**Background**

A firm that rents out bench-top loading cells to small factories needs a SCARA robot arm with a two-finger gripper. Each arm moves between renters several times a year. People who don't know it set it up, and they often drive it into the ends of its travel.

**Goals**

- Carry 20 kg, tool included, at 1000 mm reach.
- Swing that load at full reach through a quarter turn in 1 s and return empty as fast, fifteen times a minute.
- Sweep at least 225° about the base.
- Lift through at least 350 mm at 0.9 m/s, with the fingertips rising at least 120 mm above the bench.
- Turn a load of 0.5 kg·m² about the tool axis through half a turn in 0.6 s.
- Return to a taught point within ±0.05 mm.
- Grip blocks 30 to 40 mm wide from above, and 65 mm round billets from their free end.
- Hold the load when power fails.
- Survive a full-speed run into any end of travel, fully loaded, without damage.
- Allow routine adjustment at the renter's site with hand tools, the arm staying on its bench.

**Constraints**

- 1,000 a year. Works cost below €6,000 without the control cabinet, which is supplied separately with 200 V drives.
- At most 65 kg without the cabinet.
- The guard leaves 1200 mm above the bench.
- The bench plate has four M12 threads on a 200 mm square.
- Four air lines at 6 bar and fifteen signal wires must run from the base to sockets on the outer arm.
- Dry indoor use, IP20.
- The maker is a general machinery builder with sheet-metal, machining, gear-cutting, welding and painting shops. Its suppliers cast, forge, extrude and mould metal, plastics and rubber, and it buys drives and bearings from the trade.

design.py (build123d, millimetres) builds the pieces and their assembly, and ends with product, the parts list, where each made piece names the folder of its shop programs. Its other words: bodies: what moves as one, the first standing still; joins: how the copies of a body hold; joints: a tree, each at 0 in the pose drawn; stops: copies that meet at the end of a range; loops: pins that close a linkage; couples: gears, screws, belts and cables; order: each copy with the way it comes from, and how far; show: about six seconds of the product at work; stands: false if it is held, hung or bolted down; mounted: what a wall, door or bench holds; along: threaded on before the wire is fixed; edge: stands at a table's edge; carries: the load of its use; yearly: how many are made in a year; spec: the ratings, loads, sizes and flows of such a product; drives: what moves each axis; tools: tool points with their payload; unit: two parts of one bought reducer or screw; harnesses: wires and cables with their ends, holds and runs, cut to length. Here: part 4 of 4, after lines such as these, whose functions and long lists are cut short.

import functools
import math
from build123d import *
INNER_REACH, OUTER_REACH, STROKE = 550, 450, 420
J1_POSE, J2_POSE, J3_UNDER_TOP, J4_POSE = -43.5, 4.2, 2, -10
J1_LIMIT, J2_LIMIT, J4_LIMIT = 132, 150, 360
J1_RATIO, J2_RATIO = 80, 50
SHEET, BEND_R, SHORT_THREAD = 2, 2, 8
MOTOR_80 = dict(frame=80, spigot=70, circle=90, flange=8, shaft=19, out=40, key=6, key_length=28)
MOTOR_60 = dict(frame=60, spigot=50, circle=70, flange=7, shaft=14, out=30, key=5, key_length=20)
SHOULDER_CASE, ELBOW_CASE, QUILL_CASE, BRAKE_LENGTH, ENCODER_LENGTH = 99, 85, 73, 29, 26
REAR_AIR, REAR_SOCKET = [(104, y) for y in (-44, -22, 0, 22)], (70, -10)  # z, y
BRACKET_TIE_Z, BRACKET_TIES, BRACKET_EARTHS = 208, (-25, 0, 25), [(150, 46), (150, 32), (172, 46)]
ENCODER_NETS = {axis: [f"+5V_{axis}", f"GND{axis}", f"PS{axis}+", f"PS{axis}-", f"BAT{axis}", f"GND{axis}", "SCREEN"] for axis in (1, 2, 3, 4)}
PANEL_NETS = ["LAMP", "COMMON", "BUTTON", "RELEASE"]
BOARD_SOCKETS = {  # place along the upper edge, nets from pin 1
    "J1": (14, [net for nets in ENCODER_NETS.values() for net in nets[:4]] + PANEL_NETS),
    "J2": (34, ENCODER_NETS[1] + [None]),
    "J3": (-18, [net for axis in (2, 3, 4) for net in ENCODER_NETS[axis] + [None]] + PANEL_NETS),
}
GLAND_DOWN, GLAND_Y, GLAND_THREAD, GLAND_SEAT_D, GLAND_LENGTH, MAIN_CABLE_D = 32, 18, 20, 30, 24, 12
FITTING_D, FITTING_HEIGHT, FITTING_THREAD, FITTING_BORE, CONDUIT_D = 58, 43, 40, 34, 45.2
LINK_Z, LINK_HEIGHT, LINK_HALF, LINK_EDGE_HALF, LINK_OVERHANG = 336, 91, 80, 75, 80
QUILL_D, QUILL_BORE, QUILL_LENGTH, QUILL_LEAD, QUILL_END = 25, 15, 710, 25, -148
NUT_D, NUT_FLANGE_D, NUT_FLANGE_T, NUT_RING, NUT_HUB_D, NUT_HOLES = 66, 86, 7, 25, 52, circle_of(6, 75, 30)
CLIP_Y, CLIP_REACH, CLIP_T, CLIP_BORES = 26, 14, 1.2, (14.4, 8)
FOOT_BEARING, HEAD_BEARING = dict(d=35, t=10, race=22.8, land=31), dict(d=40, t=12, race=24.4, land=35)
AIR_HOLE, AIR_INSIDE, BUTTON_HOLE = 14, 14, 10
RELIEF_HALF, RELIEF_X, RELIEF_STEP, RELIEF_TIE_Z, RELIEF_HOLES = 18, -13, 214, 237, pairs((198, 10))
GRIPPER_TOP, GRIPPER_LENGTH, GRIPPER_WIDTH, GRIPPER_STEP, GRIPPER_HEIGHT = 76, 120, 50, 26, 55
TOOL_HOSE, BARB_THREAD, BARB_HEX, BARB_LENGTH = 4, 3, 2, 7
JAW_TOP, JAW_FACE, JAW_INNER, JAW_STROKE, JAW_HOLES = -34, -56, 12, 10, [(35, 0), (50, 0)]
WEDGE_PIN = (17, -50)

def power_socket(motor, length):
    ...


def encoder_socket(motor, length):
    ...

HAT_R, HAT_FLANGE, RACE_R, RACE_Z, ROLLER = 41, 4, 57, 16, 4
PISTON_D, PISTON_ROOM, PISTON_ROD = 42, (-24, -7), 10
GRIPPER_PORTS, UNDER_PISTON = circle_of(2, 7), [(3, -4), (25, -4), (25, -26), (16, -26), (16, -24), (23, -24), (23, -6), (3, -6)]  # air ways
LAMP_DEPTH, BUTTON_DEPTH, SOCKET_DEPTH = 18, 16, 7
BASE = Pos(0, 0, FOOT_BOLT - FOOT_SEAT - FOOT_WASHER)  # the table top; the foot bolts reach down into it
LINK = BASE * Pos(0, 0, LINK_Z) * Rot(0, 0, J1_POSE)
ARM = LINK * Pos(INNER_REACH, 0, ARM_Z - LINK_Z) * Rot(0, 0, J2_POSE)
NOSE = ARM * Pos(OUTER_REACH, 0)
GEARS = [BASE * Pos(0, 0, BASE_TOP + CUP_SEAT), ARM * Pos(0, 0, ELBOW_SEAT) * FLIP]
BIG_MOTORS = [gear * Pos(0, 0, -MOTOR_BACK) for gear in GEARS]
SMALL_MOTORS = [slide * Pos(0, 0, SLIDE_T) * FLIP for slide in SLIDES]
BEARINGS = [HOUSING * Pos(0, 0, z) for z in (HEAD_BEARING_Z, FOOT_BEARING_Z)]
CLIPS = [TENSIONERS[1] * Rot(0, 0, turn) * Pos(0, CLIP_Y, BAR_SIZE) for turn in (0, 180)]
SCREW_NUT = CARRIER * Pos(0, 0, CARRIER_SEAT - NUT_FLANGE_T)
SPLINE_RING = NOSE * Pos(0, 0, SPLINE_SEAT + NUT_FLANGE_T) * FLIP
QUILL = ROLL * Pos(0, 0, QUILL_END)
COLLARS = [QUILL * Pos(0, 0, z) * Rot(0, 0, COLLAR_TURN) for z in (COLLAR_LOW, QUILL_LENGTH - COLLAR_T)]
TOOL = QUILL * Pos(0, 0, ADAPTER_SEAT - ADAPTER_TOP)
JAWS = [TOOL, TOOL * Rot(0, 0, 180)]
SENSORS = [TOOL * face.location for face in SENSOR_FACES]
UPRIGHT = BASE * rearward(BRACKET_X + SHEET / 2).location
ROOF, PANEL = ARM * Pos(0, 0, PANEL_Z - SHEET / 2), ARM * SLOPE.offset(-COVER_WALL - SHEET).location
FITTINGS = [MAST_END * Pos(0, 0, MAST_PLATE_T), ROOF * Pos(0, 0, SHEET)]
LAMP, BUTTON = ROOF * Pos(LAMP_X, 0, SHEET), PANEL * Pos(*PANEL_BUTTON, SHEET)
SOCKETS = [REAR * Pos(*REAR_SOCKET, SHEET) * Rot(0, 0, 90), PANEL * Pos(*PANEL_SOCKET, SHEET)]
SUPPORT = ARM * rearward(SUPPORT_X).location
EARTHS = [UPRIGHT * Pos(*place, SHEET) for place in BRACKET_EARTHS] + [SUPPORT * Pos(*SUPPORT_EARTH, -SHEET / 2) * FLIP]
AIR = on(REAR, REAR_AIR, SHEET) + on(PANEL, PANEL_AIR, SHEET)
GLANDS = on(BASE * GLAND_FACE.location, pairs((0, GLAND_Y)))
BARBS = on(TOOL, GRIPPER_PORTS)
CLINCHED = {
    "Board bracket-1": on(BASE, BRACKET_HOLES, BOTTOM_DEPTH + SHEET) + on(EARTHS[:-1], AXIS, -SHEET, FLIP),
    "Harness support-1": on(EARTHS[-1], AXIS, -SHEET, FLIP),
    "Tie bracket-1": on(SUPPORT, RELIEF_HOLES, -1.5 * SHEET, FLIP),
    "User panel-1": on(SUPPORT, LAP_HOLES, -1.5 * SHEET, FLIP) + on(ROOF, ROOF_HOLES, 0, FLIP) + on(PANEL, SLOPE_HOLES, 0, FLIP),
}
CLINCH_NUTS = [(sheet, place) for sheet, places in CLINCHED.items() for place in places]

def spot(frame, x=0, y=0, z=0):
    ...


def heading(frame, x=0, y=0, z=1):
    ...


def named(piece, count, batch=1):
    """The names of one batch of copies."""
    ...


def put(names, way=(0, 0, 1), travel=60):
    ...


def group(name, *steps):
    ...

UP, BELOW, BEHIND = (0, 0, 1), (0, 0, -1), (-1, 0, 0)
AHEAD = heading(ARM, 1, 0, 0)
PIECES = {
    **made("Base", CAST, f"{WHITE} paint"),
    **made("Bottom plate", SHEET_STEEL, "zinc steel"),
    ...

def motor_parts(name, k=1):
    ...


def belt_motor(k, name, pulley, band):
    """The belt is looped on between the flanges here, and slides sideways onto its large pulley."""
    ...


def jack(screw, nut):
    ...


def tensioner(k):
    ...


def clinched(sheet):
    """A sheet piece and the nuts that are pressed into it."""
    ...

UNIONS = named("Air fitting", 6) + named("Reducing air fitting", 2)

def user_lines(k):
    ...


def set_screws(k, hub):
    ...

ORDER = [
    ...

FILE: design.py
    group("countershaft", put("Countershaft housing-1"),
          group("pinion", put("Countershaft-1"), put("Pulley flange-1", BELOW), put("Bearing shim-1", BELOW), put(["Lower bearing inner ring-1", "Lower bearing outer ring-1"], BELOW),
                put("Pulley flange-2"), put("Bearing spacer-1"), put(["Bearing inner ring-1", "Bearing outer ring-1"]), put("Pulley key-3", AHEAD, 20)),
          put("@pinion", UP, 70), put("Bearing retainer-1"), put(named("Retainer screw", 4)), {"put": ["Long roll belt-1"], "path": [[-100 * v for v in AHEAD], [0, 0, 90]]}),
    put("@countershaft", UP, 120), put(named("Housing washer", 4), BELOW), put(named("Housing screw", 4), BELOW),
    group("yoke jack", put("Jack block-1"), *jack("Yoke jack screw-1", "Jack nut-5")), put("@yoke jack", UP, 100), put(named("Bar screw", 2, 3)),
    group("quill", put(["Quill-1", "Ball screw nut-1", "Screw nut bearing ring-1"]), put("Nut carrier-1", UP, 500), put(named("Nut flange screw", 6, 2), BELOW),
          group("screw pulley", put("Screw pulley-1"), put("Screw pulley flange-1"), put(named("Pulley flange screw", 4))),
          put("@screw pulley", BELOW, 230), put(named("Screw pulley screw", 6), BELOW, 40),
          belt_motor(1, "lift motor", "Lift pulley-1", "Lift belt-1"), put("@lift motor", BELOW, 230),
          put("Screw pulley flange-2", BELOW, 230), put(named("Pulley flange screw", 4, 2), BELOW, 40)),
    put("@quill", UP, 260), put(named("Carrier screw", 8)), put(named("Motor plate screw", 4)), *tensioner(1),
    put("Deck plate-1"), put(named("Deck screw", 12)), put("Countershaft pulley-1"), put("Shaft washer-3"), put("Shaft screw-3"),
    belt_motor(2, "roll motor", "Motor pulley-1", "Short roll belt-1"), put("@roll motor", UP, 160), put(named("Motor plate screw", 4, 2)), *tensioner(2),
    put(["Hose clip-1", "Lead clip-1"], UP, 140), put(named("Clip screw", 2), UP, 140),
    group("panel", *clinched("User panel-1"), put(["Brake button-1", "Brake button cap-1"], heading(PANEL), 30), put("Button nut-1", heading(PANEL, z=-1), 20), *user_lines(2),
          put(["Lamp-1", "Lamp lens-1"]), put("Lamp nut-1", BELOW), put("Conduit fitting-2"), put("Conduit nut-2", BELOW),
          group("support", *clinched("Harness support-1"), put("Earth lock washer-4", AHEAD, 20), put("Earth screw-4", AHEAD, 20)),
          put("@support", heading(SUPPORT)), put(named("Lap screw", 2), heading(SUPPORT)),
          group("relief", *clinched("Tie bracket-1")), put("@relief", heading(ARM, 0, 1, 0), 70), put(named("Lap screw", 2, 2), heading(SUPPORT))),
    put("@panel", UP, 220), put(named("Support screw", 4), UP, 30),
    put("Arm cover-1", UP, 580), put(named("Roof screw", 4) + named("Cover screw", 2), UP, 120), put(named("Roof screw", 4, 2), heading(PANEL), 30),
    put("Cable mast-1", BEHIND), put(named("Mast screw", 4), BEHIND, 90), *[put(name, heading(GLANDS[0]), 20) for name in named("Cable gland", 2)],
    group("mast head", put("Mast plate-1"), put("Conduit fitting-1"), put("Conduit nut-1", BELOW)), put("@mast head"), put(named("Mast plate screw", 4)),
    group("rear panel", put("Rear plate-1"), *user_lines(1)), put("Rear gasket-1", BEHIND, 90), put(named("Rear spacer", 8), BEHIND), put("@rear panel", BEHIND, 90),
    put(named("Rear screw", 8), BEHIND),
    put("Nut cover-1", BELOW, 160), put(named("Nut cover screw", 3), BELOW),
    put("Stop sleeve-1", BELOW, 110), put("Stop collar-1", BELOW), *set_screws(1, COLLARS[0]),
    put("Stop cushion-1"), put("Stop collar-2"), *set_screws(2, COLLARS[1]),
    group("gripper", put(["Gripper body-1", "Gripper piston-1", *named("Base jaw", 2), *named("Sensor bracket", 2)]),
          *[put(named("Sensor screw", 3, k), heading(face), 20) for k, face in enumerate(SENSORS, 1)],
          put(named("Dowel", 2, 2)), put("Hose barb-1"), put("Hose barb-2"), put("Tool adapter-1"), put(named("Gripper screw", 4)),
          put(named("Finger", 2), BELOW), put(named("Finger screw", 4), BELOW, 110)),
    put("@gripper", BELOW), put("Adapter set screw-1", heading(TOOL, 1, 0, 0), 15), put(named("Adapter clamp screw", 2), heading(TOOL, 0, 1, 0), 30),
]

BODIES = {
    "base": ["Base-1"],
    "inner link": ["Inner link-1", "Crossed roller inner ring-1", "Crossed roller inner ring-2", *named("Circular spline", 2), *named("Output O-ring", 2), *named("Link screw", 32),
                   *named("Access cover", 2), *named("Access screw", 8), *named("End plate", 2), *named("End screw", 8), "Stop dog-1", *named("Shoulder stop screw", 2),
                   "Elbow buffer-1", "Buffer anchor-1", *named("Buffer screw", 4)],
    "outer link": ["Chassis-1", *motor_parts("Elbow")[:-1], *named("Joint motor screw", 4, 2), "Flexspline-2", "Crossed roller outer ring-2", "Motor O-ring-2", "Housing O-ring-2",
                   "Motor adapter-2", *named("Motor adapter screw", 4, 2), "Spigot O-ring-2", "Elbow dog-1",
                   *named("Reducer screw", 12, 2), *named("Elbow stop screw", 2), "Spline nut bearing ring-1", "Screw nut bearing ring-1", *named("Nut flange screw", 12), "Nut carrier-1", *named("Carrier screw", 8),
                   *named("Dowel", 2), "Deck plate-1", *named("Deck screw", 12), "Jack block-1",
                   *named("Motor plate", 2), *motor_parts("Quill", 1)[:-1], *motor_parts("Quill", 2)[:-1], *named("Quill motor screw", 8), *named("Motor plate screw", 8),
                   "Countershaft housing-1", *named("Housing screw", 4), *named("Housing washer", 4), "Bearing outer ring-1", "Lower bearing outer ring-1", "Bearing retainer-1", *named("Retainer screw", 4),
                   "Lift belt-1", "Short roll belt-1", "Long roll belt-1", *named("Tension bar", 2), *named("Bar screw", 6), *named("Lift jack screw", 2), *named("Roll jack screw", 2), "Yoke jack screw-1", *named("Jack nut", 5),
                   "Hose clip-1", "Lead clip-1", *named("Clip screw", 2), *named("Clinch nut", len(CLINCH_NUTS))[len(CLINCHED["Board bracket-1"]):], "Tie bracket-1",
                   "Harness support-1", "User panel-1", *named("Lap screw", 4), *named("Support screw", 4), "Earth screw-4", "Earth lock washer-4", "Conduit fitting-2", "Conduit nut-2",
                   *UNIONS[4:], *named("Air fitting nut", 4, 2), "User socket-2", *named("Socket post", 2, 2), *named("Socket post nut", 2, 2), "Lamp-1", "Lamp lens-1", "Lamp nut-1",
                   "Brake button-1", "Brake button cap-1", "Button nut-1", "Arm cover-1", *named("Roof screw", 8), *named("Cover screw", 2), "Nut cover-1", *named("Nut cover screw", 3)],
    "spline nut": ["Spline nut-1", "Spline pulley-1", *named("Spline pulley screw", 6)],
    "quill": ["Quill-1", "Stop sleeve-1", *named("Stop collar", 2), "Stop cushion-1", *named("Collar set screw", 4), "Tool adapter-1", "Adapter set screw-1",
              *named("Adapter clamp screw", 2), *named("Dowel", 2, 2), *named("Hose barb", 2),
              "Gripper body-1", *named("Sensor bracket", 2), *named("Sensor screw", 6), *named("Gripper screw", 4)],
    "shoulder rotor": ["Shoulder rotor-1", "Generator key-1", "Wave generator-1", "Shaft washer-1", "Shaft screw-1"],
    "elbow rotor": ["Elbow rotor-1", "Generator key-2", "Wave generator-2", "Shaft washer-2", "Shaft screw-2"],
    "screw nut": ["Ball screw nut-1", "Screw pulley-1", *named("Screw pulley screw", 6), *named("Screw pulley flange", 2), *named("Pulley flange screw", 8)],
    "lift rotor": ["Quill rotor-1", "Pulley key-1", "Motor flange-1", "Lift pulley-1", "Pulley cap-1", "Pulley screw-1"],
    "roll rotor": ["Quill rotor-2", "Pulley key-2", "Motor flange-2", "Motor pulley-1", "Pulley cap-2", "Pulley screw-2"],
    "countershaft": ["Countershaft-1", "Pulley key-3", "Countershaft pulley-1", *named("Pulley flange", 2), "Bearing inner ring-1", "Lower bearing inner ring-1", "Bearing shim-1", "Bearing spacer-1",
                     "Shaft washer-3", "Shaft screw-3"],
    "piston": ["Gripper piston-1"],
    "front jaw": ["Base jaw-1", "Finger-1", *named("Finger screw", 2)],
    "rear jaw": ["Base jaw-2", "Finger-2", *named("Finger screw", 2, 2)],
}


def hinge(name, carrier, moves, at, limit=None, pose=0):
    return {"name": name, "type": "hinge", "on": carrier, "moves": moves, "at": at, "axis": [0, 0, 1], **({"range": [-limit - pose, limit - pose]} if limit else {})}


def slide(name, carrier, moves, at, axis, low, high):
    return {"name": name, "type": "slide", "on": carrier, "moves": moves, "at": at, "axis": list(axis), "range": [low, high]}


# The controller stands in a cabinet of its own: four servo drives with overload trip and safe torque off, and the brake relays.
# Its stop button has the drives brake the arm, then cuts their torque and sets the brakes (IEC 60204-1, category 1); without power, relays short the J1 and J2 windings.
# Rail                       Source                      Load                                     Way
# 3 x 200 V, 5.3 A, 16 peak  J1 drive                    shoulder motor                           power cable, inline plug 1, shoulder power lead
# 3 x 200 V, 4.2 A, 13 peak  J2 drive                    elbow motor                              power cable, inline plug 2, arm harness
# 3 x 200 V, 2.7 A, 8 peak   J3 drive                    lift motor                               power cable, inline plug 3, arm harness
# 3 x 200 V, 2.7 A, 4.2 peak J4 drive                    roll motor                               power cable, inline plug 4, arm harness
# 24 V, 0.3 A each           brake supply and relays     lift and roll brakes, set without power  power cable, inline plugs 3 and 4, arm harness
# 4 x 5 V, 0.13 A, apart     encoder input of its drive  four absolute encoders (pairs PS1..PS4)  signal cable, board J1, J2 (shoulder) or J3 (arm)
# 4 x 3.6 V, apart           four cells on the board     turn counters of the encoders            board J2 or J3
# 24 V, 20 mA, own common    controller in and out       lamp, brake release button               signal cable, board J1 and J3, arm harness, panel leads
# Protective earth has a screw of its own in the base; a second screw leads it on to the arm, and each motor has its own core.
# The glands clamp the screens of both cabinet cables. Each motor and encoder screen passes its plugs on a pin of its own: it is earthed at the unit's frame,
# and in the base on a third screw (motors) or through the board's standoffs (encoders).
# Fifteen user wires and four air hoses run from the rear plate to the user panel; both panels unplug from the arm harness.
COLOURS = ["white", "brown", "green", "yellow", "grey", "pink", "blue", "red", "black", "violet"]
MOTOR_AMPS = {1: 5.3, 2: 4.2, 3: 2.7, 4: 2.7}
MOTOR_CORES = {axis: [(f"{phase}{axis}", colour, amps) for phase, colour in zip("UVW", ("red", "white", "black"))] + [(f"PE{axis}", "green-yellow", 0)]
               + [(f"BRAKE{axis}+", "brown", 0.3), (f"BRAKE{axis}-", "blue", 0.3)] * (axis > 2) for axis, amps in MOTOR_AMPS.items()}
POWER_CORES = [core for cores in MOTOR_CORES.values() for core in cores] + [("PE", "green-yellow", 0)]
DRAIN = ("SCREEN", "clear", 0)
MOTOR_CABLES = {1: "4x0.75 screened cable", 2: "4x0.5 screened robot cable", 3: "6x0.34 screened robot cable", 4: "6x0.34 screened robot cable"}
ENCODER_CABLE, USER_NETS = "6x0.14 screened twisted pair robot cable", [f"USER{k + 1}" for k in range(15)]
MOTORS = {1: ("Shoulder", 1, BIG_MOTORS[0], MOTOR_80, SHOULDER_CASE, 0), 2: ("Elbow", 1, BIG_MOTORS[1], MOTOR_80, ELBOW_CASE, 0),
          3: ("Quill", 1, SMALL_MOTORS[0], MOTOR_60, QUILL_CASE, BRAKE_LENGTH), 4: ("Quill", 2, SMALL_MOTORS[1], MOTOR_60, QUILL_CASE, BRAKE_LENGTH)}
GROMMET, BUNDLE_D = (-111, -174), 24
INLINES = {  # the plug pairs: housing, where it hangs, and the harness on its lower and on its upper side
    "axis1": ("Mini-Fit 2x3", BASE * Pos(-66, 66, 60), "Power cable", "Shoulder power lead"), "axis2": ("Mini-Fit 2x3", BASE * Pos(-106, 54, 100), "Power cable", "Arm harness"),
    "axis3": ("Mini-Fit 2x4", BASE * Pos(-84, 38, 100), "Power cable", "Arm harness"), "axis4": ("Mini-Fit 2x4", BASE * Pos(-106, 38, 100), "Power cable", "Arm harness"),
    "user1": ("Micro-Fit 2x8", BASE * Pos(-104, -60, 100), "Rear user lead", "Arm harness"), "user2": ("Micro-Fit 2x8", ARM * Pos(232, -36, 152), "Arm harness", "Panel user lead"),
    "lamp": ("Micro-Fit 2x1", ARM * Pos(26, 0, 206) * Rot(0, 90, 0), "Arm harness", "Lamp lead"), "button": ("Micro-Fit 2x1", ARM * Pos(259, -34, 127) * Rot(0, 55, 0), "Arm harness", "Button lead"),
}
IN_ARM = ("user2", "lamp", "button")
IN_BASE = {"after": "Mast plate screw-4"}  # the arm harness goes down the mast once the arm cover has passed over its free end


def end_on(copy, by, frame, z=0, way=1, **more):
    return {"on": copy, "by": by, "at": spot(frame, z=z), "out": heading(frame, z=way), "row": heading(frame, 1, 0, 0), **more}


def inline(name, way, **more):
    """The lower (-1) or upper (1) half of a plug pair."""
    housing, frame, *sides = INLINES[name]
    body = "outer link" if name in IN_ARM else "base"
    return {"by": housing, "at": spot(frame), "out": heading(frame, z=way), "row": heading(frame, 1, 0, 0), "body": body,
            "mates": f"{sides[way < 0]}.{name}", "keyed": "a marked sleeve", **more}


def motor_plug(axis):
    name, k, frame, motor, length, _ = MOTORS[axis]
    return end_on(f"{name} motor-{k}", INLINES[f"axis{axis}"][0], frame * power_socket(motor, length).location, keyed="lead length and axis sleeve")


def encoder_plug(axis):
    name, k, frame, motor, length, brake = MOTORS[axis]
    return end_on(f"{name} encoder-{k}", "Micro-Fit 2x4", frame * encoder_socket(motor, length + brake).location, keyed="lead length and axis sleeve")


def earth_ring(k, *way):
    return {"on": f"Earth screw-{k}", "by": "ring M4", "at": spot(EARTHS[k - 1]), "out": heading(EARTHS[k - 1], *way, 0), "row": heading(EARTHS[k - 1])}


def bracket_tie(k, d):
    return {"tie": "Board bracket-1", "at": spot(UPRIGHT, BRACKET_TIE_Z, BRACKET_TIES[k], SHEET + d / 2 + 0.3), "along": list(BELOW)}


def clip(name, k):
    return {"by": f"{name} clip-1", "at": spot(CLIPS[k], 0, CLIP_REACH, CLIP_T + CLIP_BORES[k] / 2), "along": AHEAD}


def gland(k):
    return {"by": f"Cable gland-{k}", "at": spot(GLANDS[k - 1], z=GLAND_LENGTH / 2), "along": heading(GLANDS[k - 1], z=-1)}


def table_end(dx):
    return {"by": "open", "at": spot(BASE, GROMMET[0] + dx, GROMMET[1] + dx), "out": heading(BASE, -0.45, 0.1, 1)}


def in_base(*places):
    return [spot(BASE, *place) for place in places]


def in_arm(*places):
    return [spot(ARM, *place) for place in places]


def cable(kind, start, end, cores, first=1, **more):
    """Cores are net, colour and amps; they go from pin first at the start to pin 1 at the end."""
    return {"kind": kind, "from": start, "to": end, "cores": [[net, str(first + k), str(k + 1), colour, amps] for k, (net, colour, amps) in enumerate(cores)], **more}


def core_size(net):
    return "0.5 mm2" if "3" in net or "4" in net else "0.75 mm2"

def signals(nets):
    return [DRAIN if net == "SCREEN" else (net, COLOURS[k % len(COLOURS)], 0.13 if net.startswith(("+5V", "GND")) else 0.02) for k, net in enumerate(nets)]


def pigtail(name, soldered, plugged, end, nets, *way):
    """A short lead that is soldered to a panel's part on the bench, and ends in a plug."""
    lower, upper = INLINES[name][2:]
    harness, side = (upper, 1) if lower == "Arm harness" else (lower, -1)
    return {"name": harness, "after": soldered, "ends": {"part": end, name: inline(name, side, after=plugged)}, "runs": [["part", *way, name]],
            "wires": [[net, f"part.{k}", f"{name}.{k}", f"AWG26 {colour} flex", amps] for k, (net, colour, amps) in enumerate(signals(nets), 1)]}


def solder_cups(k):
    return end_on(f"User socket-{k}", "solder", SOCKETS[k - 1], -SOCKET_DEPTH, -1, pitch=1.37)


HARNESSES = [
    # The shoulder motor takes both its leads on the bench; their other ends, and every other plug of the base, lie behind the rear window.
    {"name": "Shoulder power lead", "after": "Pad screw-4", "ends": {"motor": motor_plug(1), "axis1": inline("axis1", 1, after="Cable gland-2")},
     "runs": [["axis1", 128, *in_base((-33, 57, 120)), "motor"]],
     "cables": [cable(MOTOR_CABLES[1], "axis1", "motor", MOTOR_CORES[1] + [DRAIN])]},
    {"name": "Shoulder encoder lead", "after": "Pad screw-4",
     "ends": {"board": {"board": "Encoder board-1", "ref": "J2", "after": "@board"}, "encoder": encoder_plug(1)},
     "runs": [["board", 282, *in_base((-72, -42, 168), (-98, -62, 162), (-78, -72, 120), (-38, -68, 113), (-6, -52, 133)), "encoder"]],
     "cables": [cable(ENCODER_CABLE, "board", "encoder", signals(ENCODER_NETS[1]))]},
    # The three ties are threaded through the board bracket before it goes into the base.
    {"name": "Power cable", "after": "Cable gland-2",
     "ends": {"cabinet": table_end(5), "strip": {"by": "strip", "at": spot(UPRIGHT, BRACKET_TIE_Z - 20, BRACKET_TIES[2], SHEET + MAIN_CABLE_D / 2 + 0.3), "along": list(BELOW)},
              **{f"axis{axis}": inline(f"axis{axis}", -1, fitted_in_place=True) for axis in MOTORS}, "earth": earth_ring(1, 1, 0), "screens": earth_ring(3, 1, 0),
              "drains": {"by": "splice", "at": spot(BASE, -72, 58, 190), "along": list(UP)}},
     "holds": {"gland": gland(1), "tie": bracket_tie(2, MAIN_CABLE_D), "join": {"at": spot(BASE, -90, 69, 128), "along": list(BELOW)}, "fork": {"at": spot(BASE, -95, 69, 62), "along": list(BELOW)}},
     "runs": [["cabinet", 366, *in_base((-142, -138, 55), (-186, -83, 105), (-214, -25, 160), (-210, 14, 214)), "gland", 185, *in_base((-120, 21, 282)), "tie", 20, "strip"],
              {"via": ["strip", 90, *in_base((-68, 44, 168)), "join", 70, "fork"], "cover": "ties"}, *[["fork", length, f"axis{axis}"] for axis, length in zip(MOTORS, (54, 40, 48, 48))],
              ["strip", 45, "earth"], ["join", 70, "drains"], ["drains", 60, "screens"]],
     "cables": [cable("21x0.5 screened servo cable", "cabinet", "strip", [(net, f"{colour} {core_size(net)}", amps) for net, colour, amps in POWER_CORES], d=MAIN_CABLE_D)],
     "wires": [*[[net, f"strip.{k + 1}", to, f"{core_size(net)} {colour} 600 V", amps] for k, ((net, colour, amps), to) in
                 enumerate(zip(POWER_CORES, [f"axis{axis}.{k + 1}" for axis, cores in MOTOR_CORES.items() for k in range(len(cores))] + ["earth.1"]))],
               *[["SCREEN", f"axis{axis}.{len(cores) + 1}", "drains.1", "0.5 mm2 grey"] for axis, cores in MOTOR_CORES.items()], ["SCREEN", "drains.1", "screens.1", "1.5 mm2 grey"]]},
    {"name": "Signal cable", "after": "Cable gland-2",
     "ends": {"cabinet": table_end(-5), "board": {"board": "Encoder board-1", "ref": "J1", "fitted_in_place": True}},
     "holds": {"gland": gland(2), "tie": bracket_tie(0, MAIN_CABLE_D)},
     "runs": [["cabinet", 344, *in_base((-150, -157, 55), (-190, -112, 105), (-211, -68, 150), (-212, -30, 202)), "gland", 185, *in_base((-120, -21, 282)), "tie", 72, "board"]],
     "cables": [cable("20x0.25 screened twisted pair cable", "cabinet", "board", signals(BOARD_SOCKETS["J1"][1]), d=MAIN_CABLE_D)]},
    pigtail("user1", "Socket post nut-2", "@rear panel", solder_cups(1), USER_NETS, 130, *in_base((-100, -22, 52), (-100, -56, 54))),
    pigtail("user2", "Socket post nut-4", "Support screw-4", solder_cups(2), USER_NETS, 55),
    pigtail("lamp", "Lamp nut-1", "Support screw-4", end_on("Lamp-1", "solder", LAMP, -LAMP_DEPTH, -1, pitch=6), PANEL_NETS[:2], 42),
    pigtail("button", "Button nut-1", "Support screw-4", end_on("Brake button-1", "solder", BUTTON, -BUTTON_DEPTH, -1, pitch=4), PANEL_NETS[2:], 62),
    {"name": "Arm harness", "after": "Support screw-4",
     "ends": {**{name: inline(name, 1, **IN_BASE) for name in ("axis2", "axis3", "axis4", "user1")}, **{name: inline(name, -1) for name in IN_ARM},
              "board": {"board": "Encoder board-1", "ref": "J3", **IN_BASE}, "base_earth": {**earth_ring(2, 1, -0.8), **IN_BASE}, "arm_earth": earth_ring(4, 1, 0),
              **{f"motor{axis}": motor_plug(axis) for axis in (2, 3, 4)}, **{f"encoder{axis}": encoder_plug(axis) for axis in (2, 3, 4)},
              **{f"air{k}": end_on(union, "fitting", place, -AIR_INSIDE, -1) for k, (union, place) in enumerate(zip(UNIONS, AIR), 1)}},
     "holds": {"tie": {**bracket_tie(1, BUNDLE_D), **IN_BASE}, "hoses": clip("Hose", 0), "leads": clip("Lead", 1),
               # The swivel fittings hold the conduit; the bundle fills half of their bore, and twists in it and in the mast from tie to tie
               "mast": {"by": "Conduit fitting-1", "at": spot(FITTINGS[0], z=FITTING_HEIGHT - 12), "along": list(UP), **IN_BASE},
               "roof": {"by": "Conduit fitting-2", "at": spot(FITTINGS[1], z=FITTING_HEIGHT - 12), "along": list(BELOW)},
               "fan": {"tie": "Tie bracket-1", "at": spot(ARM, z=RELIEF_TIE_Z), "along": list(BELOW)}},
     "runs": [["axis2", 130, "tie"], ["axis3", 115, "tie"], ["axis4", 123, "tie"], ["board", 75, "tie"], ["base_earth", 70, "tie"], ["user1", 134, *in_base((-98, -34, 158)), "tie"],
              *[[f"air{k}", length, *in_base((-88, y, 116), (-76, y / 2, 160)), "tie"] for k, ((_, y), length) in enumerate(zip(REAR_AIR, (162, 156, 149, 154)), 1)],
              {"via": ["tie", 580, *in_base((-80, 0, 258), (-125, 0, 274), (-163, 0, 320), (-167, 0, 400), (-162, 0, 488), (-95, 0, 535), (-25, 0, 560)), "mast"], "cover": "braid"},
              {"via": ["mast", 930, *[spot(LINK, x, 0, z - LINK_Z) for x, z in ((-15, 802), (-18, 896), (26, 971), (104, 1001), (196, 1004), (308, 978), (423, 923), (509, 841))], "roof"],
               "cover": f"conduit {FITTING_BORE}"},
              {"via": ["roof", 50, "fan"], "cover": "braid"}, ["fan", 118, "motor2"], ["fan", 108, "encoder2"], ["fan", 95, "arm_earth"], ["fan", 45, "lamp"],
              ["fan", 152, *in_arm((18, -24, 170)), "motor3"], ["fan", 117, *in_arm((24, 26, 198)), "encoder3"],
              ["fan", 221, *in_arm((25, -28, 182), (84, -39, 163)), "motor4"], ["fan", 181, *in_arm((30, 24, 204), (84, 38, 210)), "encoder4"],
              {"via": ["fan", 266, *in_arm((25, 28, 182), (84, 42, 150), (146, 41, 114)), "hoses"], "cover": "ties"},
              {"via": ["fan", 266, *in_arm((25, -28, 200), (84, -52, 172), (141, -48, 118)), "leads"], "cover": "ties"},
              *[["hoses", length, *in_arm((240, 38, 120)), f"air{k}"] for k, length in enumerate((139, 154, 159, 144), 5)],
              ["leads", 62, "user2"], ["leads", 65, "button"]],  # the button's leads are too short to hang down to the countershaft pulley
     "cables": [*[cable(MOTOR_CABLES[axis], f"axis{axis}", f"motor{axis}", MOTOR_CORES[axis] + [DRAIN]) for axis in (2, 3, 4)],
                *[cable(ENCODER_CABLE, "board", f"encoder{axis}", signals(ENCODER_NETS[axis]), BOARD_SOCKETS["J3"][1].index(ENCODER_NETS[axis][0]) + 1) for axis in (2, 3, 4)],
                cable("15x0.14 robot cable", "user1", "user2", signals(USER_NETS)),
                *[{"kind": "PU hose 6x4", "d": 6, "from": f"air{k}", "to": f"air{k + 4}"} for k in (1, 2, 3, 4)]],
     "wires": [["PE", "base_earth.1", "arm_earth.1", "1.5 mm2 green-yellow flex"],
               *[[net, f"board.{BOARD_SOCKETS['J3'][1].index(net) + 1}", to, f"AWG26 {colour} flex", amps]
                 for (net, colour, amps), to in zip(signals(PANEL_NETS), ("lamp.1", "lamp.2", "button.1", "button.2"))]]},
    # The quill is open from end to end. The gripper takes its hoses on the bench; they are fed up the bore ahead of it, draw out with it, and leave room for a user cable.
    # Each goes on for 1.6 m to a reducing union of the user panel; that loop is dressed in the user's cell.
    # Two valves come in the box: a detented two-coil valve for the cell, and a piloted check valve for the closing hose, 100 mm above the quill
    *[{"name": f"Gripper {job} hose", "after": "@gripper",
       "ends": {"port": end_on(f"Hose barb-{k}", "fitting", BARBS[k - 1], BARB_LENGTH, after="Hose barb-2"),
                "loop": {"by": "open", "at": spot(QUILL, *port, QUILL_LENGTH), "out": list(BELOW), "body": "quill"}},
       "runs": [["port", 712, "loop"]],
       "cables": [{"kind": "PU hose 4x2.5", "d": TOOL_HOSE, "from": "port", "to": "loop"}]}
      for k, (job, port) in enumerate(zip(("closing", "opening"), GRIPPER_PORTS), 1)],
]

product = {
    "name": "SCARA robot, 20 kg at 1000 mm, with gripper",
    "yearly": 1000,
    "pieces": PIECES,
    "bodies": BODIES,
    "joins": [[name, "Board bracket-1", "press"] for name in named("Standoff", 4)] + [[f"Clinch nut-{k}", sheet, "press"] for k, (sheet, _) in enumerate(CLINCH_NUTS, 1)]
             + [[pin, seat, "press"] for k, seat in enumerate(("Chassis-1", "Gripper body-1"), 1) for pin in named("Dowel", 2, k)]
             + [["Lower bearing inner ring-1", "Countershaft-1", "press"], ["Tool adapter-1", "Quill-1", "clamp"]]
             + [[name, "Quill-1", "press"] for name in ("Stop cushion-1", "Stop sleeve-1")],  # both buffers are stretched on by hand
    "joints": [
        hinge("J1", "base", "inner link", spot(GEARS[0], z=RACE_Z), J1_LIMIT, J1_POSE),
        hinge("J2", "inner link", "outer link", spot(GEARS[1], z=RACE_Z), J2_LIMIT, J2_POSE),
        hinge("J4", "outer link", "spline nut", spot(SPLINE_RING, z=NUT_RING / 2), J4_LIMIT, J4_POSE),
        slide("J3", "spline nut", "quill", spot(NOSE), UP, J3_UNDER_TOP - STROKE, J3_UNDER_TOP),
        hinge("shoulder rotor", "base", "shoulder rotor", spot(BIG_MOTORS[0])),
        hinge("elbow rotor", "outer link", "elbow rotor", spot(BIG_MOTORS[1])),
        hinge("screw nut", "outer link", "screw nut", spot(SCREW_NUT, z=NUT_RING / 2)),
        hinge("lift rotor", "outer link", "lift rotor", spot(SMALL_MOTORS[0])),
        hinge("countershaft", "outer link", "countershaft", spot(BEARINGS[0], z=HEAD_BEARING["t"] / 2)),
        hinge("roll rotor", "outer link", "roll rotor", spot(SMALL_MOTORS[1])),
        slide("grip", "quill", "piston", spot(TOOL, z=PISTON_ROOM[0]), UP, 0, JAW_STROKE),
        *[slide(name, "quill", name, spot(jaw, GRIPPER_TOP / 2, 0, -45), heading(jaw, -1, 0, 0), 0, JAW_STROKE) for name, jaw in zip(("front jaw", "rear jaw"), JAWS)],
    ],
    "loops": [{"type": "slot", "between": [name, "piston"], "at": spot(jaw, WEDGE_PIN[0], 0, WEDGE_PIN[1]), "axis": heading(jaw, 0, 1, 0), "along": heading(jaw, 1, 0, 1)}
              for name, jaw in zip(("front jaw", "rear jaw"), JAWS)],  # a wedge hook inside the gripper
    "stops": [{"joint": "grip", "at": at, "between": ["Gripper piston-1", "Gripper body-1"]} for at in (0, JAW_STROKE)],
    "couples": [
        {"follows": "shoulder rotor", "drive": "J1", "ratio": J1_RATIO + 1, "between": ["Wave generator-1", "Circular spline-1"], "unit": True},
        {"follows": "elbow rotor", "drive": "J2", "ratio": -J2_RATIO - 1, "between": ["Wave generator-2", "Flexspline-2"], "unit": True},
        {"follows": "screw nut", "drive": "J3", "ratio": -360 / QUILL_LEAD, "between": ["Ball screw nut-1", "Quill-1"], "unit": True},  # it also turns one to one with J4
        {"follows": "lift rotor", "drive": "screw nut", "between": ["Lift pulley-1", "Screw pulley-1"], "belt": "Lift belt-1"},
        {"follows": "countershaft", "drive": "J4", "between": ["Countershaft-1", "Spline pulley-1"], "belt": "Long roll belt-1"},
        {"follows": "roll rotor", "drive": "countershaft", "between": ["Motor pulley-1", "Countershaft pulley-1"], "belt": "Short roll belt-1"},
    ],
    # Motor torque x ratio x efficiency (strain wave 0.73, belts and ball screw 0.9 to 0.95), held to the reducer's own rating at J1.
    # The J4 drive limits its current to 4.2 A; those of J1 and J2 limit their speed, to spare the stops. Belt pull at peak, against what the teeth in mesh bear at full speed: lift 190 of 390 N, short 155 of 195 N, long 590 of 790 N.
    "drives": [
        {"joint": "J1", "by": ["Shoulder stator-1", "Shoulder rotor-1"], "rated": 153, "peak": 395, "speed": 190, "brake": False},
        {"joint": "J2", "by": ["Elbow stator-1", "Elbow rotor-1"], "rated": 89, "peak": 268, "speed": 270, "brake": False},
        {"joint": "J3", "by": ["Quill stator-1", "Quill rotor-1"], "rated": 570, "peak": 1700, "speed": 1100, "brake": True, "with": "J4"},
        {"joint": "J4", "by": ["Quill stator-2", "Quill rotor-2"], "rated": 18, "peak": 28, "speed": 1400, "brake": True},
        {"joint": "grip", "by": ["Gripper body-1", "Gripper piston-1"], "rated": 660, "peak": 780, "speed": 100},  # at 6 bar
    ],
    "tools": [{"on": "Quill-1", "at": spot(QUILL), "payload_kg": 20}],
    "harnesses": HARNESSES,
    "order": ORDER,
    "show": [
        {"move": {"J1": -15, "J2": 50, "J4": -35}, "seconds": 0.8},
        {"move": {"J3": -260}, "seconds": 0.6},
        {"move": {"grip": JAW_STROKE}, "seconds": 0.3},
        {"move": {"J3": 0}, "seconds": 0.6},
        {"move": {"J1": 125, "J2": -100, "J4": 150}, "seconds": 1.6},
        {"move": {"J3": -130}, "seconds": 0.5},
        {"move": {"grip": 0}, "seconds": 0.3},
        {"move": {"J3": 0}, "seconds": 0.5},
        {"move": {"J1": 0, "J2": 0, "J4": 0}, "seconds": 1.4},
    ],
    "carries": [{"on": ["Tool adapter-1"], "newtons": 200}],
    "stands": False,
    "mounted": ["Base-1", *named("Foot bolt", 4)],
    "edge": [1, 0, 630],
    # The mass is an estimate: 50 to 60 kg for the body, and 1.3 kg for the gripper.
    "spec": {"grams": 54000, "ip": 20, "mates": [["Base-1", "holes 200"]],
             "flows": [{"of": "air", "bar": 6, "in": spot(rear, z=20), "out": spot(front, z=20), "bore": 2.5} for rear, front in zip(AIR[:4], AIR[4:])]},
}
